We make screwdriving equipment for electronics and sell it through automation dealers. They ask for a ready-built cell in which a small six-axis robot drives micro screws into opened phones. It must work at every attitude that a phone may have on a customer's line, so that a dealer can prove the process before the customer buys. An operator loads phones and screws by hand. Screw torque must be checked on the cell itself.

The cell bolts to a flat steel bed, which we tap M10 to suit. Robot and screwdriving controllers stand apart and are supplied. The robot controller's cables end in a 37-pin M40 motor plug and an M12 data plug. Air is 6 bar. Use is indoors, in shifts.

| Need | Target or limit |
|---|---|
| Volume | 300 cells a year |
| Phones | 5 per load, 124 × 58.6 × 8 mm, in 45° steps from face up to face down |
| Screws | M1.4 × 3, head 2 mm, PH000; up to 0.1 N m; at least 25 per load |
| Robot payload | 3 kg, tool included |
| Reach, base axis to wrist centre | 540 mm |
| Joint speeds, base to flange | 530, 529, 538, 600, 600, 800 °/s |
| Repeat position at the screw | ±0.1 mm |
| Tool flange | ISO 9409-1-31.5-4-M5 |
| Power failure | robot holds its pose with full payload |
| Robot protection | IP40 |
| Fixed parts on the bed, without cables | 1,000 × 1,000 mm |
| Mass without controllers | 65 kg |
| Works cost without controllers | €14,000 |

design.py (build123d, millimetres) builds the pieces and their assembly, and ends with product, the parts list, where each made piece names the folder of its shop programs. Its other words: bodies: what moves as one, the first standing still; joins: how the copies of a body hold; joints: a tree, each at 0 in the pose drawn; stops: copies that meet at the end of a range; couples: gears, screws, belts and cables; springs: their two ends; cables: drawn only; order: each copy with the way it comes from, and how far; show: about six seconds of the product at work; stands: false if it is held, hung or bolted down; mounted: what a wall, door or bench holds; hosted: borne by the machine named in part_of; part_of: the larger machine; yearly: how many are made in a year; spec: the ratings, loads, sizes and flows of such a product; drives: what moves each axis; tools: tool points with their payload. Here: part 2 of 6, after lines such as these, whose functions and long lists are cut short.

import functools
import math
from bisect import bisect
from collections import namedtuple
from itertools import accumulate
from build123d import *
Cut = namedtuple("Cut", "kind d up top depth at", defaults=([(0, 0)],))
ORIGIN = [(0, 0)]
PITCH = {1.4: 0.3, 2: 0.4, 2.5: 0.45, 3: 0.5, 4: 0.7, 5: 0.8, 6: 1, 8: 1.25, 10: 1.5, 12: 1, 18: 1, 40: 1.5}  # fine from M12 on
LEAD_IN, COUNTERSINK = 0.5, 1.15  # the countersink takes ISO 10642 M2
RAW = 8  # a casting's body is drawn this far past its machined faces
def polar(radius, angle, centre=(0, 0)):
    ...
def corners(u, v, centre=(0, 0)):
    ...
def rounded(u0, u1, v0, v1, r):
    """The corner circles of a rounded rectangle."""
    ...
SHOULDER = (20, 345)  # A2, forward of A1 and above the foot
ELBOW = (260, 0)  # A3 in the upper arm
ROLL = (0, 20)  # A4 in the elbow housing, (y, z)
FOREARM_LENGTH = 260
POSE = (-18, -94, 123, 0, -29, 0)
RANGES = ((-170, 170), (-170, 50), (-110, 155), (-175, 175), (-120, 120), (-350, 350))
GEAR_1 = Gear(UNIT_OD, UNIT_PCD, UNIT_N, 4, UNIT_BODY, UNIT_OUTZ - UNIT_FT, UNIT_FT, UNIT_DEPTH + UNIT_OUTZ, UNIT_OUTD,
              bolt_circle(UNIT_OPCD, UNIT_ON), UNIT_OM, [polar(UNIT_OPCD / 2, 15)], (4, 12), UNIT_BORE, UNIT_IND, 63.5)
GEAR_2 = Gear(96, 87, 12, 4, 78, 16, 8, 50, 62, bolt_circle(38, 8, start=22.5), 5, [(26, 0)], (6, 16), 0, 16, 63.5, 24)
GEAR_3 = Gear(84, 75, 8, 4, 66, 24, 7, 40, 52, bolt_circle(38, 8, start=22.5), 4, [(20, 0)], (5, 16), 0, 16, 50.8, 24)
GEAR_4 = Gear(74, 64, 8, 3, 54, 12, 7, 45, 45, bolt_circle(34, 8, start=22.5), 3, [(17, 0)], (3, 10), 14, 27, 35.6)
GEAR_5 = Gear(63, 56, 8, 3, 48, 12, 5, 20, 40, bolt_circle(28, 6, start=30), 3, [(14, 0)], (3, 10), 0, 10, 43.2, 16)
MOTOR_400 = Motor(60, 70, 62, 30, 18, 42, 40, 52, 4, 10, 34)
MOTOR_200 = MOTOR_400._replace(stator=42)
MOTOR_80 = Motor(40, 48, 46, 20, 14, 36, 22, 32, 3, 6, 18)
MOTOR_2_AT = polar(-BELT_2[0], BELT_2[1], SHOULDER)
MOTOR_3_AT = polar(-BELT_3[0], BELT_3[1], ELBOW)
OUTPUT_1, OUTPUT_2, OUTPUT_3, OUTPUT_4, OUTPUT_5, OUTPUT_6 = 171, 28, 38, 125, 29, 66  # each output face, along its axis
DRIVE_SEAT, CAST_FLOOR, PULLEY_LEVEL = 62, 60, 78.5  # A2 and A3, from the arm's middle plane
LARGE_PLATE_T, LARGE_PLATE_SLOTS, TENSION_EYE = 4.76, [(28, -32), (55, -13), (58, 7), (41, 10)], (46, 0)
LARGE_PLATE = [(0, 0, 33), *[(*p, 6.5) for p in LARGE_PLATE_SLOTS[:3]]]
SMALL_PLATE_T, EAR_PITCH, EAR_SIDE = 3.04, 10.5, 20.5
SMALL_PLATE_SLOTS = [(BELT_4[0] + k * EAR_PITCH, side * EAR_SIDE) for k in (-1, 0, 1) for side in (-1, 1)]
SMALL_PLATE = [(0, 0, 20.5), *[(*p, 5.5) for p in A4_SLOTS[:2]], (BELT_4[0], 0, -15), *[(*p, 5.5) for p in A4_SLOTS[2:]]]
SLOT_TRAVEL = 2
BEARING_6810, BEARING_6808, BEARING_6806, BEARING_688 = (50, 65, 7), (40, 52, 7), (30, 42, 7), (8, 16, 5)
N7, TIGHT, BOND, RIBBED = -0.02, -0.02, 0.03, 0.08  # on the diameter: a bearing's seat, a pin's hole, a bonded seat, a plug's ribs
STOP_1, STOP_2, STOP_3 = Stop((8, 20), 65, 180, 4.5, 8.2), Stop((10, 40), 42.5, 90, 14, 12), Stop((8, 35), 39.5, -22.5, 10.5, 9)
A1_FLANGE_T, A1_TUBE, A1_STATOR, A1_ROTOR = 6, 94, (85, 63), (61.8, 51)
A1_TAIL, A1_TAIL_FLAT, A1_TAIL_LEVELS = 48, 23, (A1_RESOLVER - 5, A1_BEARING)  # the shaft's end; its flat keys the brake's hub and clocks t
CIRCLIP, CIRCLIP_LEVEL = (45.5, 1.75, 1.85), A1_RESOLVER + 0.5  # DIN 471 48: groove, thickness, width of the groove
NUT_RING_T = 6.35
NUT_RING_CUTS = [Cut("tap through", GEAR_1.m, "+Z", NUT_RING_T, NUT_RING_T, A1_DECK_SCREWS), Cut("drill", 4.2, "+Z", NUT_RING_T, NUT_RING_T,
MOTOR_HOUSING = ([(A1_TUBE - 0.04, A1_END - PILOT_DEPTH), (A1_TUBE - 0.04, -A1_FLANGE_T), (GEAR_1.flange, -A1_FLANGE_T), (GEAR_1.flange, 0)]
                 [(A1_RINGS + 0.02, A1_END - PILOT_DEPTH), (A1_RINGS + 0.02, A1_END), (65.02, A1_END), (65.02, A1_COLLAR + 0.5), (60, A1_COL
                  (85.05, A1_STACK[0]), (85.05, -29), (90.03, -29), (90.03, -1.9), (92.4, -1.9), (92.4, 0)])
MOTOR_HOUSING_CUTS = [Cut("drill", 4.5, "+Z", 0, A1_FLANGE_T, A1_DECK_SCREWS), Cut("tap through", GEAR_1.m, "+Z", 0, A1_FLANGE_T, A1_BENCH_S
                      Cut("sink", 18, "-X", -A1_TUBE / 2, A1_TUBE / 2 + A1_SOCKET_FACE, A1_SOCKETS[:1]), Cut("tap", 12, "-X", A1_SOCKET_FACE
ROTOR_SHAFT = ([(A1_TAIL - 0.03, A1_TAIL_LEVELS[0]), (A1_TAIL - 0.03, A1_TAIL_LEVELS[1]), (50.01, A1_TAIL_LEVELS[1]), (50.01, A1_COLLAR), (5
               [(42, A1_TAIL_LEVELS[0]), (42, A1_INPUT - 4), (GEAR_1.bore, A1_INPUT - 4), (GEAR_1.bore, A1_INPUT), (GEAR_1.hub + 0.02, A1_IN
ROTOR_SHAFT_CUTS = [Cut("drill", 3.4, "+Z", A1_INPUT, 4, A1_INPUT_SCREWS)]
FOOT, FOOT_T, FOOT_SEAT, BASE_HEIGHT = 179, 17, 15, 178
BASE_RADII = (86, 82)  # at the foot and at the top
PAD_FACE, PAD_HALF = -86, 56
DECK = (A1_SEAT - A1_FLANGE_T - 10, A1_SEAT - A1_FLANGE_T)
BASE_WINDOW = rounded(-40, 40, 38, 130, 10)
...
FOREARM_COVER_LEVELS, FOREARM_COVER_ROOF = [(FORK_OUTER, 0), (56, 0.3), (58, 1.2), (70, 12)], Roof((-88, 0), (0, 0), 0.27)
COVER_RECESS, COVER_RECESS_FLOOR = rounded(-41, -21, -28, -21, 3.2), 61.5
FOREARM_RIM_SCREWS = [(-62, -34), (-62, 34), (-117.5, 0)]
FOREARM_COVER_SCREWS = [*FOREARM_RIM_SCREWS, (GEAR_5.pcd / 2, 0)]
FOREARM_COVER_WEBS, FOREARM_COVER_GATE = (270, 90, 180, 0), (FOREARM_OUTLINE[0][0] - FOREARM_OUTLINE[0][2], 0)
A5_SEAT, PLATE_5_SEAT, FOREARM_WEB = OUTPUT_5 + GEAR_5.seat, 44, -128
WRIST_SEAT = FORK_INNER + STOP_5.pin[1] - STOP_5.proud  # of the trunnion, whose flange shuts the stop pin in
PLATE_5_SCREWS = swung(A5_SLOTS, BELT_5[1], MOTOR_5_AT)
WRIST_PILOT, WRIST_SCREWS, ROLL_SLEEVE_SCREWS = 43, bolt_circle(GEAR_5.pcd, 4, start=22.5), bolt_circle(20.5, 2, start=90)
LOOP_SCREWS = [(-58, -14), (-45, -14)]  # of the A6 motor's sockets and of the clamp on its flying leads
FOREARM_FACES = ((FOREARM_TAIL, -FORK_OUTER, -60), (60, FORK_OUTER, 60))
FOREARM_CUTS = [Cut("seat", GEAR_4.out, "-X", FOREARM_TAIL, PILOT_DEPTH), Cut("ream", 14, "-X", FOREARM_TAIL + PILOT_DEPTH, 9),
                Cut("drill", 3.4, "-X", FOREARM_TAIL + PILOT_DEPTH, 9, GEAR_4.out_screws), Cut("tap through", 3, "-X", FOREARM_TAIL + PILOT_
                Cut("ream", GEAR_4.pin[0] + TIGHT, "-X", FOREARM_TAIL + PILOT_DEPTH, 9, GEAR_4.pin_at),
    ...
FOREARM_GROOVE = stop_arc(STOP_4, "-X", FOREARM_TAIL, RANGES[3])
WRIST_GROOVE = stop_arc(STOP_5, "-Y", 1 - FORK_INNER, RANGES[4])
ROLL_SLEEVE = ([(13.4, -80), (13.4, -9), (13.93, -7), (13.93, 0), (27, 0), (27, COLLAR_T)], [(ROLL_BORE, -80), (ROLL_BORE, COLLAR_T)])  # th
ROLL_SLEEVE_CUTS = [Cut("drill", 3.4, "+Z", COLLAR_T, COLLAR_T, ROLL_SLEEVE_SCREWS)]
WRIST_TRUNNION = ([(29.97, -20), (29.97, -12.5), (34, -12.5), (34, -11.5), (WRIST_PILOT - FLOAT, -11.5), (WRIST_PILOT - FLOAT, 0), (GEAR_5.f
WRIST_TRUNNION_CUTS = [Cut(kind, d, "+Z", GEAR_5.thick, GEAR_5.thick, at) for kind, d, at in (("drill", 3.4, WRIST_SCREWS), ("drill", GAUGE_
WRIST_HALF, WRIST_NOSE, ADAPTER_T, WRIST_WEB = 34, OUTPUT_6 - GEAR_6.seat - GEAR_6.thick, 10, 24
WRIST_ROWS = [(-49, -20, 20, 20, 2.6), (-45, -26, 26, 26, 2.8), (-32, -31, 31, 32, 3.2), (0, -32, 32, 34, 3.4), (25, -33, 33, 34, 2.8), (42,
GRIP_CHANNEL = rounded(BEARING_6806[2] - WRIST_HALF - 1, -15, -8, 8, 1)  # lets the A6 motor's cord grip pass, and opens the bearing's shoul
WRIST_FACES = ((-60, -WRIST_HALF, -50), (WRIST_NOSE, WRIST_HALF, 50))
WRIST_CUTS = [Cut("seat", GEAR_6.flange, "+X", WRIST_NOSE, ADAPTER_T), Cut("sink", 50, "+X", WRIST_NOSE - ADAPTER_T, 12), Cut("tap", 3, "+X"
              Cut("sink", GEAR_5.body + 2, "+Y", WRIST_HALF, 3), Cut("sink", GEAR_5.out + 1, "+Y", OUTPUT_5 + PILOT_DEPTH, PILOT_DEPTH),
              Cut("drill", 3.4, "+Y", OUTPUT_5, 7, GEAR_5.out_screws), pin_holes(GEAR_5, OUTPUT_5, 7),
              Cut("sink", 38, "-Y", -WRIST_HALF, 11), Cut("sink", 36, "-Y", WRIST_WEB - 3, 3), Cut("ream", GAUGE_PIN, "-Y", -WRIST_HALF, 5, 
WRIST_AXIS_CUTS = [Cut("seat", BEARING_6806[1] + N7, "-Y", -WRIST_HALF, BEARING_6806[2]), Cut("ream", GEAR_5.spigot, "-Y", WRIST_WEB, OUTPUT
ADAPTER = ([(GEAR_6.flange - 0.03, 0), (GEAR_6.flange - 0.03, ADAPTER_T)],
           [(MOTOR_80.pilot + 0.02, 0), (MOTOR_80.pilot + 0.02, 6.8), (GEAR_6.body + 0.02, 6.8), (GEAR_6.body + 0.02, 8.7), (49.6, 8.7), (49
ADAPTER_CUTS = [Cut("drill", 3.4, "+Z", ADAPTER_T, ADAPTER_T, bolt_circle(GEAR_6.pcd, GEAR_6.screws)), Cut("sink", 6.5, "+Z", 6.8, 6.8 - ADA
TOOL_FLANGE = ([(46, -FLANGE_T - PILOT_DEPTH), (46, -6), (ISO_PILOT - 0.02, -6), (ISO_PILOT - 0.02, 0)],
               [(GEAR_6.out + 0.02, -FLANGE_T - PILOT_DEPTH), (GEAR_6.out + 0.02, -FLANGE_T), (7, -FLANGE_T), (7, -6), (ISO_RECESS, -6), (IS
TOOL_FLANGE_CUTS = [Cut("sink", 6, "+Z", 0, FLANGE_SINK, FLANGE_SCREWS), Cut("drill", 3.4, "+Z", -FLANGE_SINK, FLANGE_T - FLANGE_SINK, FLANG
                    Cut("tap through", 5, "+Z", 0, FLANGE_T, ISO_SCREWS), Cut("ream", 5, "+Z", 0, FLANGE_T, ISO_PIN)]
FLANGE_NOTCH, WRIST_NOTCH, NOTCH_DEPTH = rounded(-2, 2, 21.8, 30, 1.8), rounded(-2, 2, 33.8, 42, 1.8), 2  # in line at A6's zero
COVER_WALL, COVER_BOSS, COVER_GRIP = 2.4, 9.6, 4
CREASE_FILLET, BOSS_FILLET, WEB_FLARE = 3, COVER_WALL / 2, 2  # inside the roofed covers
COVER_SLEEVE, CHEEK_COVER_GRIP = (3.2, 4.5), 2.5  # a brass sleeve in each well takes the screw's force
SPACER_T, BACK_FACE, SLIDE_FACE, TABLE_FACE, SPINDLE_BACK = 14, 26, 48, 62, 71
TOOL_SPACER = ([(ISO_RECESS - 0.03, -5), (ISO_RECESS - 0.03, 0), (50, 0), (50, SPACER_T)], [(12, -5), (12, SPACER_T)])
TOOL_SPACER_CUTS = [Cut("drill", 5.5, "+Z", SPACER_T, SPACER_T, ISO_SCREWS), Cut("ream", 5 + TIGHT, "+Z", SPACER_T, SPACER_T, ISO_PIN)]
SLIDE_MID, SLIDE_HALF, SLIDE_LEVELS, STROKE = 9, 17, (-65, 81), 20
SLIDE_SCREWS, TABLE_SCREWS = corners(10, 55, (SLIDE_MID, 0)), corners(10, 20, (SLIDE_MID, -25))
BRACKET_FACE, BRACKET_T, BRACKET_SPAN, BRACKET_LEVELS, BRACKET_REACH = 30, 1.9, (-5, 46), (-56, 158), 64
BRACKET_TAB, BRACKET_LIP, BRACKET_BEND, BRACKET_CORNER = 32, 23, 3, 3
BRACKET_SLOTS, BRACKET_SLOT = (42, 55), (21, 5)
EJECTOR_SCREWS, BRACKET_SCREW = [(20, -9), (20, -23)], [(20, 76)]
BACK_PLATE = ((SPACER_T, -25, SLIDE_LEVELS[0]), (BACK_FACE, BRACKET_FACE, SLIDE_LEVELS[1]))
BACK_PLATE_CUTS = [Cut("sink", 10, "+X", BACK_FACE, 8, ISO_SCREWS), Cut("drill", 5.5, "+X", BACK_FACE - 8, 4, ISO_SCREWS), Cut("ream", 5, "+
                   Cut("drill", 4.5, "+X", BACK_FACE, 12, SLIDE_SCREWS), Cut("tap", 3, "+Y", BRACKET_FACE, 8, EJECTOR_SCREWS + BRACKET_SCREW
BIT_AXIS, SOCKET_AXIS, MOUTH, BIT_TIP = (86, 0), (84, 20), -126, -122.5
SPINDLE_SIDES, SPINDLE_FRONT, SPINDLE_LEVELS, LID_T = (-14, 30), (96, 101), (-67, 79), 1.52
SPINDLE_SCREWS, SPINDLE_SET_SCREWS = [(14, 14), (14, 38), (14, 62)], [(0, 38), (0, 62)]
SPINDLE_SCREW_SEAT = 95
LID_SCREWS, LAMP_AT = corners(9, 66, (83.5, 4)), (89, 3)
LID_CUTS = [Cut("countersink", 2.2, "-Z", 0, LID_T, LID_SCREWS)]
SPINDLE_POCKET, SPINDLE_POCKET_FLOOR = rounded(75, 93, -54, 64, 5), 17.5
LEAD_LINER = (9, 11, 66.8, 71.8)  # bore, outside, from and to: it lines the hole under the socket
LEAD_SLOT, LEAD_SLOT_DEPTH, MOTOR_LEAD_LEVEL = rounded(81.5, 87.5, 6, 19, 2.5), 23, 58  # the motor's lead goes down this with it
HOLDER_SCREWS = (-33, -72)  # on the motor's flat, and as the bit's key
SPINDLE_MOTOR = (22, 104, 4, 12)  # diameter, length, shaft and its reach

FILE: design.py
SPINDLE_PLATE = ((TABLE_FACE, SLIDE_MID - SLIDE_HALF, -62), (SPINDLE_BACK, SLIDE_MID + SLIDE_HALF, SPINDLE_LEVELS[1]))
SPINDLE_PLATE_CUTS = [Cut("sink", 8, "+X", SPINDLE_BACK, 5, TABLE_SCREWS), Cut("drill", 4.5, "+X", SPINDLE_BACK - 5, 4, TABLE_SCREWS), Cut("tap through", 3, "+X", SPINDLE_BACK, 9, SPINDLE_SCREWS)]
SPINDLE_CUTS = [Cut("ream", SPINDLE_MOTOR[0], "+Z", SPINDLE_LEVELS[1], SPINDLE_MOTOR[1], [BIT_AXIS]), Cut("tap", 12, "+Z", SPINDLE_LEVELS[1], 7, [SOCKET_AXIS]),
                Cut("sink", LEAD_LINER[1], "+Z", SPINDLE_LEVELS[1], 23, [SOCKET_AXIS]),
                Cut("tap", 18, "-Z", SPINDLE_LEVELS[0], 8, [BIT_AXIS]), Cut("ream", BEARING_688[1] + N7 / 2, "-Z", SPINDLE_LEVELS[0] + 11, 5, [BIT_AXIS]), Cut("drill", 14, "-Z", SPINDLE_LEVELS[0] + 16, 26, [BIT_AXIS]),
                Cut("sink", 6, "+X", SPINDLE_FRONT[1], SPINDLE_FRONT[1] - SPINDLE_SCREW_SEAT, SPINDLE_SCREWS), Cut("drill", 3.4, "+X", SPINDLE_SCREW_SEAT, SPINDLE_SCREW_SEAT - SPINDLE_BACK, SPINDLE_SCREWS),
                Cut("tap through", 3, "+X", SPINDLE_FRONT[1], 5, SPINDLE_SET_SCREWS),
                Cut("tap", 2, "+Y", SPINDLE_SIDES[1], 6, LID_SCREWS), Cut("drill", 6, "+Y", SPINDLE_POCKET_FLOOR, 12, [(BIT_AXIS[0], HOLDER_SCREWS[0])])]
# The nose's throat is a gap seal round the bit, so the vacuum draws through the sleeve
NOSE = ([(7.5, -114), (14, -107), (14, -100), (16, -100), (16, -82), (21, -82), (21, SPINDLE_LEVELS[0]), (16.4, SPINDLE_LEVELS[0]), (16.4, -65), (18, -65), (18, -60)],
        [(5.5, -114), (5.5, -88), (3.2, -87.58), (3.2, -78), (11, -76.58), (11, -60)])
NOSE_PORT, NOSE_FLATS = -92, 19
NOSE_CUTS = [Cut("sink", 10, "-Y", -8, 1, [(0, NOSE_PORT)]), Cut("tap through", 5, "-Y", -7, 6.5, [(0, NOSE_PORT)])]
NOSE_BUSH = ([(6.5, -118), (6.5, -114), (5.53, -114), (5.53, -108)], [(4, -118), (4, -108)])
# The sleeve holds the whole screw square under the bit, lands on the work and gives way while the screw goes home.
SUCTION_SLEEVE = ([(3.94, MOUTH), (3.94, -108), (5.2, -108), (5.2, -106), (3.8, -106), (3.8, -91.6)], [(2.05, MOUTH), (2.05, -91.6)])
SLEEVE_TRAVEL, BIT_TRAVEL, BIT_LENGTH, BIT_FLAT = 4, 4, 60, 1
HOLDER_BORE, HOLDER_END, BIT_PLAY = 4, -76, 0.04  # the bore takes the bit's shank and its spring
SLEEVE_SPRING = (0.4, 5, 10, 27, 18)  # wire, outside, coils, free and fitted length: 2.3 N against the vacuum's 0.75 N
BIT_SPRING = (0.55, 3.8, 20, 26, 18.5)
BIT_TOP = BIT_TIP + BIT_LENGTH
# The holder's collar passes the thrust through the ball bearing to the housing
BIT_HOLDER = ([(7.8, HOLDER_END), (7.8, -59), (10, -59), (10, -56), (8.005, -56), (8.005, -51), (7.8, -50), (7.8, -27)],
              [(HOLDER_BORE, HOLDER_END), (HOLDER_BORE, BIT_TOP + BIT_SPRING[4]), (0, BIT_TOP + BIT_SPRING[4]), (0, -38), (4, -38), (4, -27)])
BIT_HOLDER_CUTS = [Cut("tap through", 2.5, "+Y", 4, 3.5, [(0, z) for z in HOLDER_SCREWS])]

# ---------------------------------------------------------------- table and fixture
PROFILE, SLOT, LIP, SLOT_DEPTH, CORE_BORE = 40, 8.2, 4.5, 12.2, 6.8  # slot 8 of the 40 mm profile system
TABLE_LENGTH, TABLE_DEPTH, TABLE_HEIGHT = 550, 320, 355
POST_LENGTH, LEG_LENGTH, RAIL_LEVEL = 250, 250, 171
RAIL_LENGTH = TABLE_DEPTH - 2 * PROFILE
POST_X, POST_Y = (TABLE_LENGTH - PROFILE) / 2, (TABLE_DEPTH - PROFILE) / 2
LEG_X = POST_X - PROFILE
POST_SCREWS, POST_SINK, KEY_HOLE = (184, 229), 15, 7
SERVICE_POST_AT, SERVICE_POST_LENGTH = (-505, 0), 150
ANGLE_BRACKET, ANGLE_SCREWS, ANGLE_ANCHOR = (38, 22, 155, 5), (78, 125), 45  # width, depth, height, wall
TOP_HOLES = [(92 * k, 0) for k in range(-2, 3)]  # in the floor of the outer side slot
TOP_CUTS = [Cut("drill", KEY_HOLE, "-Y", SLOT_DEPTH - TABLE_DEPTH / 4, 14, TOP_HOLES),
            Cut("drill", KEY_HOLE, "+Z", PROFILE / 2, PROFILE, [(x, TABLE_DEPTH / 4 - POST_Y) for x in (-LEG_X, LEG_X)])]
SLOT_CONNECTOR = (9.8, 32, 7.25)  # its sleeve's diameter and length, and how deep its axis lies in the slot
POST_CUTS = [Cut("sink", 11, "+X", PROFILE / 2, POST_SINK, [(0, z) for z in POST_SCREWS]), Cut("drill", 6.6, "+X", PROFILE / 2 - POST_SINK, 15, [(0, z) for z in POST_SCREWS]),
             Cut("drill", KEY_HOLE, "+Y", PROFILE / 2, PROFILE, [(0, RAIL_LEVEL)])]
END_THREAD = 20
FLOOR_PLATE, FLOOR_PLATE_T = rounded(-160, 190, -135, 135, 4), 9.53  # in the robot's frame
FLOOR_ANCHORS = corners(147, 102, (15, 0))
FLOOR_PLATE_CUTS = [Cut("tap through", 8, "+Z", 0, FLOOR_PLATE_T, FOOT_SCREWS), Cut("ream", 6 + TIGHT, "+Z", 0, FLOOR_PLATE_T, FOOT_DOWELS), Cut("drill", 11, "+Z", 0, FLOOR_PLATE_T, FLOOR_ANCHORS)]
FACET, FACET_TURN, FIXTURE_AT = (220, 90, 20), 45, (-114, -20)
BEAD, BEAD_RIPPLES, SIDE_BEAD = (30, 4), (30, 0.25), (13, 1)  # radius and height of the weld in a mitre; count and depth; the same on its sides
NEST_SHIFT, FIXTURE_SCREWS = 8, [(-84, 0), (100, 0)]
PHONE, PHONE_SCREW = (124, 58.6, 8), [(52, -16)]
MICRO_SCREW, CROSS_SLOT = (1.4, 3, 2, 0.6), 0.3  # thread, length, head and its height
CLAMP, CLAMP_LIP, CLAMP_PLAY, CLAMP_LEAD_IN = (14, 22, 13), 5, 0.15, (1.5, 4)  # the phone slides in sideways, up to the dowels
CLAMP_PAD, PAD_RAMP = (CLAMP_LIP, 20, 3), (4, 1.8)  # sponge with skived ends, squeezed by a third on the phone's rim
CLAMP_THROAT = PHONE[2] + CLAMP_PAD[2] - 1
CLAMP_SCREWS = [(CLAMP[0] / 2, -5.5), (CLAMP[0] / 2, 5.5)]
CLAMP_CUTS = [Cut("drill", 4.5, "+Z", CLAMP[2], CLAMP[2], CLAMP_SCREWS)]
PHONE_PINS = [(x, -PHONE[1] / 2 - 2.5) for x in (-47, 47)]
TRAY, TRAY_AT, TRAY_SCREWS, TRAY_SINK = (95, 40, 21), (58, -20), [(-36, 0), (36, 0)], 12.5
TRAY_HOLES = [(5 * (i - 4.5), 10 * j) for i in range(10) for j in (-1, 0, 1)]
TRAY_CUTS = [Cut("sink", 15, "+Z", TRAY[2], TRAY_SINK, TRAY_SCREWS), Cut("drill", 6.6, "+Z", TRAY[2] - TRAY_SINK, TRAY[2] - TRAY_SINK, TRAY_SCREWS), Cut("sink", 1.5, "+Z", TRAY[2], 4, TRAY_HOLES)]
CHECKER_AT, CHECKER_PLATE, CHECKER_PLATE_T = (232, 120), rounded(-45, 45, -40, 40, 2), 3.04
CHECKER, CHECKER_SCREWS, CHECKER_PLATE_SCREWS = (50, 50, 33), corners(20.5, 20.5), corners(32, 20)
CHECKER_FOOT, CHECKER_LAMP, CHECKER_PLUG = 1.5, [(0, -22)], (15, 47)  # the plug's level and its end
ANVIL_TOP, TEST_SCREW_SEAT = 70, 11
ANVIL_SOCKET, ADAPTER_SHANK = (4.1, 6), 3.9  # a 4 mm hexagon drive that drops in, with 0.1 of room on each flat
RUNDOWN_ADAPTER = ([(8.5, 0), (8.5, 2), (6.5, 2), (6.5, 5), (9, 5), (9, 13)], [(0, 0), (0, TEST_SCREW_SEAT), (4.6, TEST_SCREW_SEAT), (4.6, 13)])


# ================================================================ shared features
WAYS = {"+X": (1, 0, 0), "-X": (-1, 0, 0), "+Y": (0, 1, 0), "-Y": (0, -1, 0), "+Z": (0, 0, 1), "-Z": (0, 0, -1)}
LESS = Mode.SUBTRACT


def spot(axis, level, at=(0, 0)):
    return {"X": (level, *at), "Y": (at[0], level, at[1]), "Z": (*at, level)}[axis[-1]]


def across(axis, level):
    return {"X": Plane.YZ.offset(level), "Y": Plane.XZ.offset(-level), "Z": Plane.XY.offset(level)}[axis[-1]]


def facing(up, level, at=(0, 0), turn=0):
    """A place whose z points toward `up`, and whose x lies `turn` degrees round from the first axis across."""
    return Plane(spot(up, level, at), spot(up, 0, polar(1, turn)), WAYS[up]).location


def cylinder(axis, d, start, end, at=(0, 0), end_d=None):
    plane = Plane(facing(("+" if end > start else "-") + axis[-1], start, at, 17))
    return Solid.make_cone(d / 2, end_d / 2, abs(end - start), plane) if end_d else Solid.make_cylinder(d / 2, abs(end - start), plane)


def boss(axis, d, start, end, at=ORIGIN, end_d=None, mode=Mode.ADD):
    add([cylinder(axis, d, start, end, p, end_d) for p in at], mode=mode)


def bore(axis, d, start, end, at=ORIGIN, end_d=None):
    boss(axis, d, start, end, at, end_d, LESS)


def block(low, high):
    return Solid.make_box(*(b - a for a, b in zip(low, high)), Plane(low))


def sector(radii, levels, start, end):
    """A part of a ring about z, between two bearings."""
    side = Wire.make_polygon([(*polar(radii[i], start), levels[j]) for i, j in ((0, 0), (1, 0), (1, 1), (0, 1))])
    return Solid.revolve(Face(side), end - start, Axis.Z)


def tap_drill(d):
    return round(d - PITCH[d] + 0.001, 2 if d < 3 else 1)


def machine(cuts):
    for cut in cuts:
        down = -1 if cut.up[0] == "+" else 1
        bore(cut.up, cut.d, cut.top, cut.top + down * cut.depth, cut.at)
        if cut.kind == "tap":
            bore(cut.up, tap_drill(cut.d), cut.top, cut.top + down * (cut.depth + 3 * PITCH[cut.d]), cut.at)
        if cone := {"seat": LEAD_IN, "countersink": COUNTERSINK}.get(cut.kind):
            bore(cut.up, cut.d + 2 * cone, cut.top, cut.top + down * cone, cut.at, cut.d)


def wrap(circles, inset=0):
    """The arcs (start, middle, end, centre, radius) of an outline that runs anticlockwise round circles, joined by their tangents."""
    ways = [math.atan2(b[1] - a[1], b[0] - a[0]) + math.asin((a[2] - b[2]) / math.dist(a[:2], b[:2])) for a, b in zip(circles, circles[1:] + circles[:1])]
    arcs = []
    for k, (u, v, r) in enumerate(circles):
        sweep = (ways[k] - ways[k - 1]) % math.tau - math.tau * (r < 0)
        turns = [ways[k - 1] + sweep * share for share in (0, 0.5, 1)]
        radius = max(r - inset, min(r, 1)) if r > 0 else r - inset
        back = (radius - r + inset) / math.cos(sweep / 2) if radius != r - inset else 0
        centre = (u - back * math.sin(turns[1]), v + back * math.cos(turns[1]))
        arcs.append((*((centre[0] + radius * math.sin(t), centre[1] - radius * math.cos(t)) for t in turns), centre, radius))
    return arcs


def contour(circles, inset=0):
    arcs, edges = wrap(circles, inset), []
    for arc, following in zip(arcs, arcs[1:] + arcs[:1]):
        edges += [Edge.make_three_point_arc(*arc[:3]), Edge.make_line(arc[2], following[0])]
    return Wire(edges)


def prism(axis, circles, start, end, inset=0):
    return Solid.extrude(across(axis, start) * Face(contour(circles, inset)), spot(axis, end - start))


def mound(axis, circles, levels, side=1):
    """The outline lofted through (level, inset) pairs."""
    return Solid.make_loft([across(axis, side * level) * contour(circles, inset) for level, inset in levels], ruled=True)


def section(x, y0, y1, half, n, draft=1.5):
    """A superellipse across x, with draft on both sides of the parting plane z = 0."""
    y, wide, lean, edges = (y0 + y1) / 2, (y1 - y0) / 2, math.tan(math.radians(draft)) * half, []
    turns = [k * math.pi / 400 for k in range(401)]
    rise = [math.sin(t) ** (2 / n) if 0 < k < 400 else 0 for k, t in enumerate(turns)]
    for high in (half, -half):
        fine = [Vector(x, y + (wide - lean * r * (1 - r)) * math.copysign(abs(math.cos(t)) ** (2 / n), math.cos(t)), high * r) for t, r in zip(turns, rise)]
        run = [0, *accumulate((b - a).length for a, b in zip(fine, fine[1:]))]
        spots = [(bisect(run, s := run[-1] * k / 12) - 1, s) for k in range(1, 12)]
        points = [fine[0], *(fine[i] + (fine[i + 1] - fine[i]) * ((s - run[i]) / (run[i + 1] - run[i])) for i, s in spots), fine[-1]]
        ways = [Vector(0, -lean, way * high).normalized() * (run[-1] / 12) for way in (1, -1)]
        edges.append(Edge.make_spline(points, ways, parameters=list(range(13)), scale=False))
    return Wire(edges)


def even(rows, count=14):
    """Rows at even steps, on curves that pass through the given ones and never overshoot them."""
    steps = [math.hypot(b[0] - a[0], max(abs(v - u) for u, v in zip(a[1:4], b[1:4]))) for a, b in zip(rows, rows[1:])]
    rates = [[(v - u) / h for u, v in zip(a, b)] for a, b, h in zip(rows, rows[1:], steps)]
    slopes = [rates[0], *([2 * p * q / (p + q) if p * q > 0 else 0 for p, q in zip(a, b)] for a, b in zip(rates, rates[1:])), rates[-1]]
    out = []
    for i in range(count):
        s, k = i * sum(steps) / (count - 1), 0
        while k < len(steps) - 1 and s > steps[k]:
            s, k = s - steps[k], k + 1
        t, h = s / steps[k], steps[k]
        out.append([(1 + 2 * t) * (1 - t) ** 2 * a + t * (1 - t) ** 2 * h * p + t * t * (3 - 2 * t) * b + t * t * (t - 1) * h * q for a, b, p, q in zip(rows[k], rows[k + 1], slopes[k], slopes[k + 1])])
    return out


def body(rows, at=Plane.XY):
    """A smooth solid through rows, along the x of `at`, parted square to its z."""
    return Solid.make_loft([at * section(*row) for row in even(rows)])


def thinner(rows, wall):
    return [(x, y0 + wall, y1 - wall, half - wall, n) for x, y0, y1, half, n in rows]


UPRIGHT = Plane((0, 0, 0), (0, 0, 1), (0, 1, 0))  # rows along z, parted at y = 0
LYING = Plane((0, 0, 0), (1, 0, 0), (0, -1, 0))  # rows along x, parted at y = 0


def chamfered(profile, size=0.4):
    """The outside and the inside of a turned piece, (diameter, z) from its lower end up, with a lead-in on each square outer corner."""
    outside, inside = profile
    loop = [(d / 2, z) for d, z in outside + inside[::-1]]
    chains = ([], [])
    for k, here in enumerate(loop):
        before, after = loop[k - 1], loop[(k + 1) % len(loop)]
        a, b = math.dist(before, here), math.dist(here, after)
        square = ((here[0] - before[0]) * (after[1] - here[1]) - (here[1] - before[1]) * (after[0] - here[0])) > 0.99 * a * b
        c = min(size, round(min(a, b) / 3, 1))
        points = [tuple(h + (o - h) * c / run for h, o in zip(here, other)) for other, run in ((before, a), (after, b))] if square and here[0] > 1 else [here]
        chains[k >= len(outside)].extend((round(2 * r, 3), round(z, 3)) for r, z in points)
    return chains[0], chains[1][::-1]


def turn(profile):
    outside, inside = chamfered(profile)
    revolve(Face(Wire.make_polygon([(d / 2, 0, z) for d, z in outside + inside[::-1]])), Axis.Z)


def groove_outline(groove):
    with BuildSketch(across(groove.up, groove.face)) as outline:
        with BuildLine(mode=Mode.PRIVATE):
            path = CenterArc((0, 0), groove.radius, groove.start, groove.end - groove.start)
        SlotArc(path, groove.width)
    return outline.sketch.face()


def stop_groove(groove):
    extrude(groove_outline(groove), -groove.depth, dir=WAYS[groove.up], mode=LESS)


# ================================================================ castings: the body as cast, the room in it, the machined piece
@functools.cache
def base_body():
    with BuildPart() as base:
        boss("Z", 2 * BASE_RADII[0], -3, BASE_HEIGHT + 3, end_d=2 * BASE_RADII[1])
        add(mound("Z", rounded(PAD_FACE - 6, -30, -PAD_HALF - 4, PAD_HALF + 4, 4), [(-3, 0), (BASE_HEIGHT + 3, 3.6)]))
        add(mound("Z", rounded(PAD_FACE - 10, FOOT / 2, -FOOT / 2, FOOT / 2, 12), [(-3, 0), (FOOT_T, 0.6)]))
        fillet(base.faces().filter_by(Plane.XY).sort_by(Axis.Z)[1].inner_wires()[0].edges(), 2.5)
    return base.part


@functools.cache
def base_room():
    with BuildPart() as room:
        boss("Z", 160, -RAW, DECK[0], end_d=154)
        boss("Z", 152, DECK[1] + 2, BASE_HEIGHT + RAW)
        fillet([e for e in room.edges().filter_by(GeomType.CIRCLE) if 100 < e.center().Z < 160], 4)
        boss("Z", A1_TUBE - 5, DECK[0], DECK[1] + 2)
        add(prism("X", BASE_WINDOW, PAD_FACE - RAW, -50))
        add(sector(*ABUTMENT), mode=LESS)
    return room.part


def make_base():
    with BuildPart() as base:
        add(base_body())
        add(base_room(), mode=LESS)
        add(block(*BASE_FACES), mode=Mode.INTERSECT)
        machine(BASE_CUTS)
        add(prism("Z", FOOT_SLOT, 0, FOOT_DOWEL_DEPTH), mode=LESS)
        stop_groove(BUFFER_CHANNEL)
        add(prism("Z", DECK_NOTCH, DECK[0], BUFFER_CHANNEL.face), mode=LESS)
    return base.part


@functools.cache
def box_body():
    return mound("X", BOX_OUTLINE, [(BOX_BACK - 2, 0), (PAD_FACE + 2, -1.2)])


@functools.cache
def box_room():
    with BuildPart() as room:
        add(prism("X", BOX_OUTLINE, BOX_BACK - RAW, PAD_FACE + RAW, 4))
        bore("X", 13, BOX_BACK - RAW, PAD_FACE + RAW, BOX_SCREWS)
        add(prism("X", rounded(BOX_HOLDER_AT[1] - 5, BOX_HOLDER_AT[1] + 5, BOX_LEVELS[0], BOX_HOLDER_SEAT, 1.5), BOX_HOLDER_AT[0] - 6, PAD_FACE + RAW), mode=LESS)
    return room.part


def make_connector_box():
    with BuildPart() as box:
        add(box_body())
        add(box_room(), mode=LESS)
        add(block(*BOX_FACES), mode=Mode.INTERSECT)
        machine(BOX_CUTS)
    return box.part


@functools.cache
def column_body(side=1):
    """The dome with its right cheek, or with its left."""
    with BuildPart() as column:
        add(body(COLUMN_ROWS, UPRIGHT))
        add(mound("Y", CHEEK_OUTLINE, CHEEK_LEVELS if side > 0 else [(CHEEK_FACE - RAW, -0.25), *CHEEK_LEVELS[1:]], side))
        if side > 0:
            add(mound("Y", rounded(-LUG[0], -70, COLUMN_FOOT - RAW + 1, LUG[2], 3), [(-LUG[1], 0.2), (0, 0), (LUG[1], 0.2)]))
            add(mound("Y", [(*GAUGE_2, 6.5), (*polar(8, -60, GAUGE_2), 8)], [(CHEEK_FACE, 0), (GAUGE_2_FACE, 0.7)]))
    return column.part


def dome_room():
    rows = [(COLUMN_FOOT + 7, -76, 76, 76, 2), (196, -76, 75, 76, 2), (213, -71, 65, 75, 2.1), (238, -62, 46, 72, 2.5), (259, -53, 31, 66, 3.2), (271, -44, 21, 57, 3.8), (COLUMN_TOP - 6, -34, 12, 40, 3.2)]
    return body(rows, UPRIGHT)


def cheek_room(floor, side):
    return mound("Y", CHEEK_OUTLINE, [(floor, 8), (floor + 3, 5.5), (82, 6.5), (87, 9), (93, CHEEK_OPENING), (CHEEK_LEVELS[-1][0] + RAW, CHEEK_OPENING)], side)


@functools.cache
def column_room():
    with BuildPart() as room:
        add(dome_room())
        add(block((-100, 10 - CHEEK_FACE, 0), (100, CHEEK_FACE - 1, 400)), mode=Mode.INTERSECT)
        bore("Z", 13, COLUMN_FOOT, COLUMN_FOOT + 12, WAIST_SCREWS)
        add(cheek_room(CAST_FLOOR, 1))
        boss("Y", MOTOR_400.corners + 4, 40, CAST_FLOOR + 5, [MOTOR_2_AT])
        bore("Y", 12, CAST_FLOOR - 1, DRIVE_SEAT + 2, PLATE_2_SCREWS)
        bore("Y", 9, CAST_FLOOR - 1, DRIVE_SEAT + 2, CHEEK_COVER_SCREW)
        bore("Y", 10, CHEEK_PLUG_SEAT - 13, CHEEK_COVER_SEAT, [CHEEK_PLUG_AT])
        add(prism("Y", CHEEK_WAY, -CHEEK_FACE - RAW, -39))
        boss("Z", 68, COLUMN_FOOT - RAW, COLUMN_FOOT + 9)
        boss("Y", GEAR_2.body - 5, CHEEK_FACE - 4, CAST_FLOOR + 1, [SHOULDER])
    return room.part


def make_column():
    with BuildPart() as column:
        add(column_body())
        add(column_room(), mode=LESS)
        add(block(*COLUMN_FACES), mode=Mode.INTERSECT)
        add(prism("Y", CHEEK_OUTLINE, CHEEK_COVER_SEAT, CHEEK_COVER_SEAT + RAW, CHEEK_REBATE), mode=LESS)
        machine(COLUMN_CUTS)
    return column.part


@functools.cache
def left_cheek_room():
    with BuildPart() as room:
        add(cheek_room(DRIVE_SEAT + 1.5, -1))
        bore("Y", 2 * STOP_2.pin[0], -STOP_2_BOSS, -DRIVE_SEAT, [STOP_2_AT])
        add(prism("Y", CHEEK_WAY, -76, RAW - CHEEK_FACE))
        boss("Y", TRUNNION_PILOT - 5, -66, RAW - CHEEK_FACE, [SHOULDER])
    return room.part

def make_left_cheek():
    with BuildPart() as cheek:
        add(column_body(-1))
        add(block(*LEFT_CHEEK_FACES), mode=Mode.INTERSECT)
        add(left_cheek_room(), mode=LESS)
        add(prism("Y", CHEEK_OUTLINE, -CHEEK_COVER_SEAT, -CHEEK_COVER_SEAT - RAW, CHEEK_REBATE), mode=LESS)
        machine(LEFT_CHEEK_CUTS)
        add(prism("Y", CHEEK_SLOT, -CHEEK_FACE, -CHEEK_FACE - CHEEK_SLOT_DEPTH), mode=LESS)
    return cheek.part


def fork_gap(levels, half, radius, end):
    """The gap of a fork, open toward +x, with draft from z = 0; levels are (z, x of its bottom)."""
    return Solid.make_loft([across("Z", z) * contour(rounded(x, end, -half - 0.02 * abs(z), half + 0.02 * abs(z), radius)) for z, x in levels], ruled=True)


def arm_plan(points):
    """The upper arm seen from its back, from the (x, y) of its right half."""
    plan = Face(Wire.make_polygon([(x, -y, -90) for x, y in points] + [(x, y, -90) for x, y in points[::-1]]))
    return Solid.extrude(plan.fillet_2d(10, [v for v in plan.vertices() if v.X == points[1][0]]), (0, 0, 180))


def scoop(wall=0):
    """The room in which the folded forearm rolls, grown by `wall`; it tapers toward the elbow."""
    radius, taper = SCOOP_RADIUS + wall, math.radians(SCOOP_TAPER)
    tip, shoulder = SCOOP_LEVELS[0], SCOOP_LEVELS[1] - wall * math.tan(taper / 2)
    with BuildPart() as room:
        boss("X", 2 * radius, shoulder, FOREARM_LENGTH, [ROLL])
        boss("X", 2 * radius, shoulder, tip, [ROLL], 2 * (radius - (shoulder - tip) * math.tan(taper)))
        fillet(room.edges().filter_by(GeomType.CIRCLE).sort_by(Axis.X)[1], SCOOP_BLEND + wall)
    return Pos(spot("Y", 0, ELBOW)) * Rot(0, RANGES[2][1], 0) * room.part


@functools.cache
def upper_arm_body():
    flare = (PRONG_START - WAIST_END) / (PRONG_OUTER - BARREL_HALF)
    with BuildPart() as arm:
        add(prism("Y", ARM_OUTLINE, -100, 100))
        add(arm_plan([(-60, BARREL_HALF), (WAIST_END, BARREL_HALF), (PRONG_START + flare * RAW, PRONG_OUTER + RAW), (320, PRONG_OUTER + RAW)]), mode=Mode.INTERSECT)
        fillet([e for e in arm.edges() if BARREL_HALF - 1 < abs(e.center().Y) < PRONG_OUTER and abs(e.tangent_at(0.5).Z) < 0.99], 3)
        x, z = GAUGE_3_EAR
        add(mound("Z", rounded(x - 6, x + 6, PRONG_INNER - 4, DRIVE_SEAT, 2), [(z - 10, 0), (z + 2, 0.3), (z + 4.5, 1.5)]))
        add(fork_gap(CROTCH, PRONG_INNER - FORK_STOCK, 46, 400), mode=LESS)
        add(scoop(), mode=LESS)
    return arm.part


@functools.cache
def upper_arm_room():
    wall = [(z + 4.5 * (z < 0), x - (2 if z < 0 else 5)) for z, x in CROTCH]
    with BuildPart() as room:
        add(prism("Y", ARM_OUTLINE, -100, 100, ARM_WALL))
        add(arm_plan([(-60, 45), (WAIST_END + 4, 45), (PRONG_START + 4.5, 77), (PRONG_START + 4.5, PRONG_OUTER + RAW), (320, PRONG_OUTER + RAW)]), mode=Mode.INTERSECT)
        add(fork_gap(wall, CAST_FLOOR - 1, 51, 400), mode=LESS)
        add(scoop(ARM_WALL), mode=LESS)
        bore("Y", 90, OUTPUT_2 - 10, 60)  # the cup round the A2 reducer
        bore("Y", 110, 33, 60)
        bore("Y", 106, -60, BARREL_WALL - BARREL_HALF)
        add(prism("Y", rounded(150, 190, -12, 70, 8), CAST_FLOOR - 6, CAST_FLOOR), mode=LESS)  # the shelf under the A3 motor's plate
        bore("Y", 12, 48, DRIVE_SEAT + 2, PLATE_3_SCREWS)
        bore("Y", 12, 20, 48, PLATE_3_SCREWS[1:3])
        boss("Y", MOTOR_200.corners + 5, 47, DRIVE_SEAT + 3, [MOTOR_3_AT])
        for side in (1, -1):
            bore("Y", 90, side * 50, side * (DRIVE_SEAT + 2), [ELBOW])
            bore("Y", 10, side * 56, side * 100, ARM_COVER_SCREWS)
        bore("Y", 12, -DRIVE_SEAT - 2, -50, [ARM_HOLDER_AT])
        bore("Y", 2 * STOP_3.pin[0], -100, -56, [STOP_3_AT])
        boss("Y", 43, -BARREL_HALF - RAW, -30)
        boss("Y", GEAR_3.body - 5, 0, 66, [ELBOW])
        boss("Y", GEAR_3.flange + 2, DRIVE_SEAT + 2, PRONG_OUTER + RAW, [ELBOW])
        boss("Y", TRUNNION_PILOT - 5, -66, 0, [ELBOW])
    return room.part


def make_upper_arm():
    with BuildPart() as arm:
        add(upper_arm_body())
        add(block(*ARM_FACES), mode=Mode.INTERSECT)
        add(upper_arm_room(), mode=LESS)
        add(prism("Z", PRONG_GAP, -80, 90), mode=LESS)
        machine(ARM_CUTS + ARM_AXIS_CUTS)
        stop_groove(ARM_GROOVE)
    return arm.part


@functools.cache
def elbow_body():
    with BuildPart() as elbow:
        for side in (1, -1):
            boss("Y", 2 * ELBOW_BARREL[0], 0, side * (ELBOW_HALF + RAW), end_d=2 * ELBOW_BARREL[1])
        add(body(ELBOW_ROWS, LYING))
        add(mound("Y", [(*GAUGE_3, GAUGE_D / 2), (*polar(ELBOW_BARREL[1] - 2, GAUGE_3_ON_ELBOW[1]), GAUGE_D / 2 + 1)], [(15, -1), (ELBOW_HALF + RAW - 1, 0)]))
        boss("Y", ACCESS_PLUG[1] + 7, -15, BELT_WINDOW_FACE - 1.5, [BELT_WINDOW_AT], ACCESS_PLUG[1] + 5)
    return elbow.part


@functools.cache
def elbow_room():
    with BuildPart() as room:
        add(body(thinner(ELBOW_ROWS, 4.5), LYING))
        add(block((-100, -100, -100), (A4_SEAT - 10, 100, 100)), mode=Mode.INTERSECT)
        bore("Y", GEAR_3.body + 12, OUTPUT_3 - 8, 60)
        bore("Y", 96, -60, ELBOW_WALL - ELBOW_HALF)
        bore("Y", 14, ELBOW_PLUG_SEAT - 8, 60, [ELBOW_PLUG_AT])
        bore("X", 10, ELBOW_TAIL - RAW, ELBOW_TAIL + 8, CAP_SCREWS)
        bore("Z", 9, ELBOW_HOLDER_SEAT, CROWN_LEVEL, CROWN_HOLES[:1])
        boss("X", GEAR_4.body - 5, 90, A4_SEAT + 2, [ROLL])
        boss("X", 79, A4_SEAT + 2, ELBOW_NOSE + RAW, [ROLL])
        boss("Y", 43, -ELBOW_HALF - RAW, -30)
        boss("Y", ACCESS_PLUG[0] - 3, -ELBOW_HALF - RAW, -25, [BELT_WINDOW_AT])
    return room.part


def make_elbow_housing():
    with BuildPart() as elbow:
        add(elbow_body())
        add(block(*ELBOW_FACES), mode=Mode.INTERSECT)
        add(elbow_room(), mode=LESS)
        for outline, level in ((ELBOW_PAD, ELBOW_PAD_LEVEL), (CROWN_PAD, CROWN_LEVEL), (ELBOW_TICK, ELBOW_PAD_LEVEL - TICK_DEPTH)):
            add(prism("Z", outline, level, level + RAW), mode=LESS)
        machine(ELBOW_CUTS + ELBOW_AXIS_CUTS)
        stop_groove(ELBOW_GROOVE)
    return elbow.part


@functools.cache
def forearm_body():
    with BuildPart() as forearm:
        add(prism("Y", FOREARM_OUTLINE, -FORK_OUTER - RAW, FORK_OUTER + RAW))
        add(body(NECK_ROWS))
        add(fork_gap([(-50, -82), (-26, FORK_ROOT - 0.6), (0, FORK_ROOT), (26, FORK_ROOT - 0.6), (50, -82)], FORK_INNER - FORK_STOCK, 16, 80), mode=LESS)
        for span in (NOTCH[2:4], (-NOTCH[3], -NOTCH[2])):
            for side in (1, -1):
                add(mound("Z", rounded(*NOTCH[:2], *span, 4), [(NOTCH[4], 1.5), (52, -2)], side), mode=LESS)
    return forearm.part


@functools.cache
def forearm_room():
    with BuildPart() as room:
        add(body([(FOREARM_WEB + 2, -39, 39, 40, 2), (-110, -39, 39, 39, 2.2), (-86, -38, 38, 37, 2.8), (FORK_ROOT - 5, -37, 37, 25, 4)]))
        add(prism("Y", rounded(-113, FORK_ROOT - 4.5, -22, 22, 6), -45, 45))
        for side in (1, -1):
            add(prism("Y", FOREARM_OUTLINE, side * FORK_FLOOR, side * (FORK_OUTER + RAW), 5))
            boss("Y", GEAR_5.flange + 2, side * FORK_FLOOR, side * (FORK_OUTER + RAW))
            bore("Y", 9, side * 40, side * 70, FOREARM_RIM_SCREWS)
        bore("Y", 8, 40, PLATE_5_SEAT + 2, PLATE_5_SCREWS)
        bore("Y", GEAR_5.flange + 4, -40, -WRIST_SEAT - 2)
        bore("Y", 9, -40, -WRIST_SEAT - 2, LOOP_SCREWS)
        boss("Y", WRIST_PILOT - 5, -FORK_OUTER, FORK_OUTER)
    return room.part


def make_forearm():
    with BuildPart() as forearm:
        add(forearm_body())
        add(block(*FOREARM_FACES), mode=Mode.INTERSECT)
        add(forearm_room(), mode=LESS)
        add(prism("Z", FORK_GAP, -60, 60), mode=LESS)
        add(prism("Z", FOREARM_TICK, NECK_TOP - TICK_DEPTH, NECK_TOP + RAW), mode=LESS)
        machine(FOREARM_CUTS)
        stop_groove(FOREARM_GROOVE)
    return forearm.part


@functools.cache
def wrist_body():
    with BuildPart() as wrist:
        add(body(WRIST_ROWS))
        boss("Y", 64, -WRIST_HALF - RAW, WRIST_HALF + RAW)
        add(mound("Z", rounded(WRIST_ROWS[0][0], 100, -60, 60, 3), [(-40, 1.1), (0, 0.1), (40, 1.1)]), mode=Mode.INTERSECT)  # draft on the tail
    return wrist.part


@functools.cache
def wrist_room():
    with BuildPart() as room:
        add(mound("X", rounded(-25.5, WRIST_WEB - 1.5, -27, 27, 13), [(-43, 3.5), (-30, 0), (28, 0)]))
        add(prism("X", GRIP_CHANNEL, 0, 28))
        boss("X", 45, 28, WRIST_NOSE + RAW)
        boss("Y", 33, -WRIST_HALF - RAW, -20)
    return room.part


def make_wrist_housing():
    with BuildPart() as wrist:
        add(wrist_body())
        add(block(*WRIST_FACES), mode=Mode.INTERSECT)
        add(wrist_room(), mode=LESS)
        machine(WRIST_CUTS + WRIST_AXIS_CUTS)
        stop_groove(WRIST_GROOVE)
        add(prism("X", WRIST_NOTCH, WRIST_NOSE - NOTCH_DEPTH, WRIST_NOSE), mode=LESS)
    return wrist.part


# ================================================================ moulded covers: the skin with its screw holes, and the room under it
def screw_wells(axis, side, foot, seat, at):
    bore(axis, COVER_SLEEVE[1] - RIBBED, side * foot, side * seat, at, COVER_SLEEVE[1])
    bore(axis, 6.2, side * seat, side * (seat + 30), at, 7.4)


def hipped(roof, rim, top, side):
    (x0, z0), (x1, z1), slope = roof
    height, length = top - rim + 1, math.hypot(x1 - x0, z1 - z0)
    run = height / slope
    wedge = Pos(-run, top - height, -run) * Solid.make_wedge(length + 2 * run, height, 2 * run, run, run, run + length, run)
    return Pos(x0, 0, z0) * Rot(0, -math.degrees(math.atan2(z1 - z0, x1 - x0)), 0) * Rot(90 - 90 * side, 0, 0) * wedge


def cover_skin(outline, levels, screws, side, roof=None, grip=COVER_GRIP):
    (rim, _), (top, crown) = levels[0], levels[-1]
    with BuildPart() as skin:
        add(mound("Y", outline, [*levels[:-1], (top + bool(roof), crown)], side))
        if roof:
            add(hipped(roof, rim, top, side), mode=Mode.INTERSECT)
        screw_wells("Y", side, rim, rim + grip, screws)
    return skin.part


def creases(room, rim):
    """The edges beyond a cover's rim at which two faces meet at an angle."""
    normals = {}
    for face in room.faces():
        for edge in face.edges():
            normals.setdefault(edge, []).append(face.normal_at(edge @ 0.5))
    return [edge for edge, pair in normals.items() if pair[0].get_angle(pair[-1]) > 5 and abs(edge.center().Y) > rim + 0.1]


def cover_room(outline, levels, screws, side, roof=None, webs=(), dents=()):
    (rim, edge), (top, crown) = levels[0], levels[-1]
    inner = [(rim, edge + COVER_WALL), (levels[1][0] - 1, levels[1][1] + COVER_WALL), (levels[2][0] - 1.8, levels[2][1] + 1.8), (top - COVER_WALL + bool(roof), crown + 0.8)]
    with BuildPart() as room:
        add(mound("Y", outline, inner, side))
        if roof:
            add(hipped(roof, rim, top - COVER_WALL, side), mode=Mode.INTERSECT)
            fillet(creases(room.part, rim), CREASE_FILLET)
            bosses = [[(*at, COVER_BOSS / 2), (*polar(COVER_BOSS, bearing, at), COVER_BOSS / 2 + WEB_FLARE)] for at, bearing in zip(screws, webs)]
            for feature in [*(mound("Y", circles, [(rim, 0), (rim + 30, -0.6)], side) for circles in bosses), *dents]:
                add(feature, mode=LESS)
                fillet([e for e in room.edges(Select.NEW) if abs(e.center().Y) > rim + 0.1], BOSS_FILLET)
        else:
            bore("Y", COVER_BOSS, side * rim, side * (rim + 30), screws, COVER_BOSS + 1.2)
    return room.part


def cheek_cover(side):
    shape = (CHEEK_OUTLINE, CHEEK_COVER_LEVELS, CHEEK_COVER_SCREW, side)
    return cover_skin(*shape, grip=CHEEK_COVER_GRIP), cover_room(*shape)


def arm_cover(side):
    shape = (ARM_COVER_OUTLINE, ARM_COVER_LEVELS, ARM_COVER_SCREWS, side, ARM_COVER_ROOF)
    return cover_skin(*shape), cover_room(*shape, ARM_COVER_WEBS)


def forearm_cover():
    shape = (FOREARM_OUTLINE, FOREARM_COVER_LEVELS, FOREARM_COVER_SCREWS, 1, FOREARM_COVER_ROOF)
    recess, under = (mound("Y", COVER_RECESS, [(COVER_RECESS_FLOOR - wall, -wall), (FOREARM_COVER_LEVELS[-1][0], -wall - 2)]) for wall in (0, COVER_WALL))
    return cover_skin(*shape) - recess, cover_room(*shape, FOREARM_COVER_WEBS, [under])


def elbow_cap():
    crown = CAP_ROWS[0][0]
    with BuildPart() as skin:
        add(body(CAP_ROWS, LYING))
        screw_wells("X", -1, -ELBOW_TAIL, COVER_GRIP - ELBOW_TAIL, CAP_SCREWS)
        for socket, at in ((SOCKET_AIR, CAP_AIR), (SOCKET_M12, CAP_SIGNAL)):
            bore("X", socket[0] + 0.4, crown, crown + COVER_WALL, [at], socket[0] + 0.2)
    with BuildPart() as room:
        add(body([(x + shift, y0 + wall, y1 - wall, half - wall, n) for (x, y0, y1, half, n), shift, wall in zip(CAP_ROWS, (COVER_WALL, 2, 1.4, 0), (0.5, 1.3, 2, 2.7))], LYING))
        bore("X", COVER_BOSS, ELBOW_TAIL, ELBOW_TAIL - 30, CAP_SCREWS, COVER_BOSS + 1.2)
    return skin.part, room.part


def shell(skin, room):
    with BuildPart() as cover:
        add(skin)
        add(room, mode=LESS)
    return cover.part


def make_right_cheek_cover():
    return shell(*cheek_cover(1))


def make_left_cheek_cover():
    return shell(*cheek_cover(-1))


def make_right_arm_cover():
    return shell(*arm_cover(1))


def make_left_arm_cover():
    return shell(*arm_cover(-1))


def make_forearm_cover():
    return shell(*forearm_cover())


def make_elbow_cap():
    return shell(*elbow_cap())


# ================================================================ turned pieces
def turned(profile, cuts=()):
    with BuildPart() as piece:
        turn(profile)
        machine(cuts)
    return piece.part


def make_motor_housing():
    return turned(MOTOR_HOUSING, MOTOR_HOUSING_CUTS)


def make_rotor_shaft():
    with BuildPart() as shaft:
        add(turned(ROTOR_SHAFT, ROTOR_SHAFT_CUTS))
        add(make_ring(CIRCLIP[0], A1_TAIL, CIRCLIP_LEVEL - CIRCLIP[2], CIRCLIP_LEVEL), mode=LESS)
        add(tail_flat(*A1_TAIL_LEVELS), mode=LESS)
    return shaft.part


def tail_flat(start, end, play=0):
    return block((A1_TAIL_FLAT + play, -8, start), (A1_TAIL / 2 + 1, 8, end))


def make_waist_flange():
    return turned(WAIST_FLANGE, WAIST_FLANGE_CUTS)


def make_waist_sleeve():
    return turned(WAIST_SLEEVE, WAIST_SLEEVE_CUTS)


def make_trunnion():
    return turned(TRUNNION, TRUNNION_CUTS)


def make_roll_sleeve():
    return turned(ROLL_SLEEVE, ROLL_SLEEVE_CUTS)


def make_wrist_trunnion():
    return turned(WRIST_TRUNNION, WRIST_TRUNNION_CUTS)


def make_motor_adapter():
    return turned(ADAPTER, ADAPTER_CUTS)


def make_tool_flange():
    shoulder = TOOL_FLANGE[0][1][1]
    with BuildPart() as flange:
        add(turned(TOOL_FLANGE, TOOL_FLANGE_CUTS))
        add(prism("Z", FLANGE_NOTCH, shoulder - NOTCH_DEPTH, shoulder), mode=LESS)
    return flange.part


def make_tool_spacer():
    return turned(TOOL_SPACER, TOOL_SPACER_CUTS)


def make_nose():
    with BuildPart() as nose:
        add(turned(NOSE, NOSE_CUTS))
        Box(2 * NOSE_FLATS, NOSE_FLATS, -2 * MOUTH, mode=Mode.INTERSECT)  # spanner flats
    return nose.part


def make_nose_bush():
    return turned(NOSE_BUSH)


def coil(spring):
    wire, outside, _, _, fitted = spring
    return make_ring(outside - 2 * wire, outside, 0, fitted)


def make_sleeve_spring():
    return coil(SLEEVE_SPRING)


def make_bit_spring():
    return coil(BIT_SPRING)


def make_suction_sleeve():
    return turned(SUCTION_SLEEVE)


def make_bit_holder():
    return turned(BIT_HOLDER, BIT_HOLDER_CUTS)


# ================================================================ plates
def motor_plate(outline, thickness, motor, slots, eye=None):
    with BuildPart() as plate:
        with BuildSketch():
            add(Face(contour(outline)))
            Circle(motor.pilot / 2 + 0.15, mode=LESS)
            with PolarLocations(motor.pcd / 2, 4, 45):
                Circle(motor.m / 2 + 0.25, mode=LESS)
            with Locations(*slots):  # the belt is tensioned along these
                SlotCenterToCenter(SLOT_TRAVEL, motor.m + 0.4, mode=LESS)
            if eye:  # for the hook of the spring gauge that sets the tension
                with Locations(eye):
                    Circle(3, mode=LESS)
        extrude(amount=thickness)
    return plate.part

def make_large_motor_plate():
    return motor_plate(LARGE_PLATE, LARGE_PLATE_T, MOTOR_400, LARGE_PLATE_SLOTS, TENSION_EYE)


def make_small_motor_plate():
    return motor_plate(SMALL_PLATE, SMALL_PLATE_T, MOTOR_80, SMALL_PLATE_SLOTS)


def make_nut_ring():  # lies on the A1 reducer's flange, takes the screws from below and roofs the buffers
    with BuildPart() as ring:
        add(make_ring(GEAR_1.body + 0.6, WAIST_D, 0, NUT_RING_T))
        add(sector(*SLIDER_WAY), mode=LESS)
        for bearing in WAIST_BEARINGS[2:]:  # the column's screws pass here
            add(prism("Z", [(*polar(r, bearing - POSE[0]), 5) for r in (WAIST_RADIUS, WAIST_D / 2)], 0, NUT_RING_T), mode=LESS)
        machine(NUT_RING_CUTS)
    return ring.part


def make_stop_slider():
    with BuildPart() as slider:
        add(sector(*SLIDER_FOOT))
        add(sector(*SLIDER_NOSE))
        machine(SLIDER_CUTS)
    return slider.part


def make_connector_plate():
    with BuildPart() as plate:
        with BuildSketch():
            add(Face(contour(BOX_OUTLINE)))
            with Locations(*BOX_SCREWS, EARTH_STUD):
                Circle(2.25, mode=LESS)
            with Locations(*[(u, BOARD_LEVEL + v) for u, v in BOARD_SCREWS]):
                Circle(1.7, mode=LESS)
            for socket, at in ((SOCKET_M40, MOTOR_SOCKET), (SOCKET_M12, DATA_SOCKET), (SOCKET_M12, SIGNAL_SOCKET), (SOCKET_AIR, AIR_SOCKET)):
                with Locations(at):
                    Circle(socket[0] / 2 + 0.15, mode=LESS)
        extrude(amount=PANEL_T)
    return plate.part


def make_resolver_board():
    with BuildPart() as board:
        with BuildSketch():
            Rectangle(*BOARD[:2])
            with Locations(*BOARD_SCREWS):
                Circle(1.6, mode=LESS)
        extrude(amount=BOARD[2])
    return board.part


def make_floor_plate():
    with BuildPart() as plate:
        add(prism("Z", FLOOR_PLATE, -FLOOR_PLATE_T, 0))
        machine(FLOOR_PLATE_CUTS)
    return plate.part


def make_checker_plate():
    with BuildPart() as plate:
        with BuildSketch():
            add(Face(contour(CHECKER_PLATE)))
            with Locations(*CHECKER_PLATE_SCREWS):
                Circle(3.3, mode=LESS)
            with Locations(*CHECKER_SCREWS):
                Circle(1.5, mode=LESS)
        extrude(amount=CHECKER_PLATE_T)
    return plate.part


# ================================================================ tool
def make_back_plate():
    with BuildPart() as plate:
        add(block(*BACK_PLATE))
        machine(BACK_PLATE_CUTS)
    return plate.part


def make_spindle_plate():
    with BuildPart() as plate:
        add(block(*SPINDLE_PLATE))
        machine(SPINDLE_PLATE_CUTS)
    return plate.part


def make_spindle_housing():
    (left, right), (edge, crown) = SPINDLE_SIDES, SPINDLE_FRONT
    with BuildPart() as housing:
        with BuildSketch(across("Z", SPINDLE_LEVELS[0])):
            with BuildLine():
                Polyline((edge, right), (SPINDLE_BACK, right), (SPINDLE_BACK, left), (edge, left))
                ThreePointArc((edge, left), (crown, (left + right) / 2), (edge, right))
            make_face()
        extrude(amount=SPINDLE_LEVELS[1] - SPINDLE_LEVELS[0])
        add(prism("Y", SPINDLE_POCKET, SPINDLE_POCKET_FLOOR, right), mode=LESS)
        add(prism("Z", LEAD_SLOT, SPINDLE_LEVELS[1] - LEAD_SLOT_DEPTH, SPINDLE_LEVELS[1]), mode=LESS)
        machine(SPINDLE_CUTS)
    return housing.part


def make_spindle_lid():
    with BuildPart() as lid:
        with BuildSketch():
            add(Face(contour(rounded(SPINDLE_BACK, SPINDLE_FRONT[0], *SPINDLE_LEVELS, 1))))
            with Locations(LAMP_AT):
                Circle(1.6, mode=LESS)
        extrude(amount=LID_T)
        machine(LID_CUTS)
    return lid.part


def bent_strip(axis, start, end, line):
    """A strip of the bracket's sheet along a middle line with square bends."""
    with BuildSketch(across(axis, start)) as strip:
        with BuildLine():
            FilletPolyline(*line, radius=BRACKET_BEND + BRACKET_T / 2)
        trace(line_width=BRACKET_T)
    extrude(strip.sketch, end - start, dir=spot(axis, 1))


def make_valve_bracket():
    (back, front), (low, high), half = BRACKET_SPAN, BRACKET_LEVELS, BRACKET_T / 2
    web, root, bend = BRACKET_FACE + half, high - BRACKET_TAB, BRACKET_BEND + BRACKET_T
    with BuildPart() as bracket:
        bent_strip("Z", root, high, [(back - bend + half, BRACKET_REACH), (back - bend + half, web), (front + bend - half, web), (front + bend - half, BRACKET_REACH)])
        bent_strip("X", back, front, [(web, root), (web, low + half), (BRACKET_REACH - half, low + half), (BRACKET_REACH - half, low + BRACKET_LIP)])
        tabs = bracket.edges().filter_by(Axis.X).group_by(Axis.Y)[-1].filter_by_position(Axis.Z, root - 1, high + 1)
        lip = bracket.edges().filter_by(Axis.Y).filter_by_position(Axis.Z, low + BRACKET_LIP - 1, low + BRACKET_LIP + 1)
        fillet(tabs + lip, BRACKET_CORNER)
        with BuildSketch(Plane.YZ):  # for the ties of the hose bundle
            with Locations(*[(y, high - BRACKET_TAB / 2) for y in BRACKET_SLOTS]):
                SlotOverall(*BRACKET_SLOT, rotation=90)
        extrude(amount=front + 10, both=True, mode=LESS)
        bore("Y", 3.4, BRACKET_FACE, BRACKET_FACE + BRACKET_T, EJECTOR_SCREWS + BRACKET_SCREW)
    return bracket.part
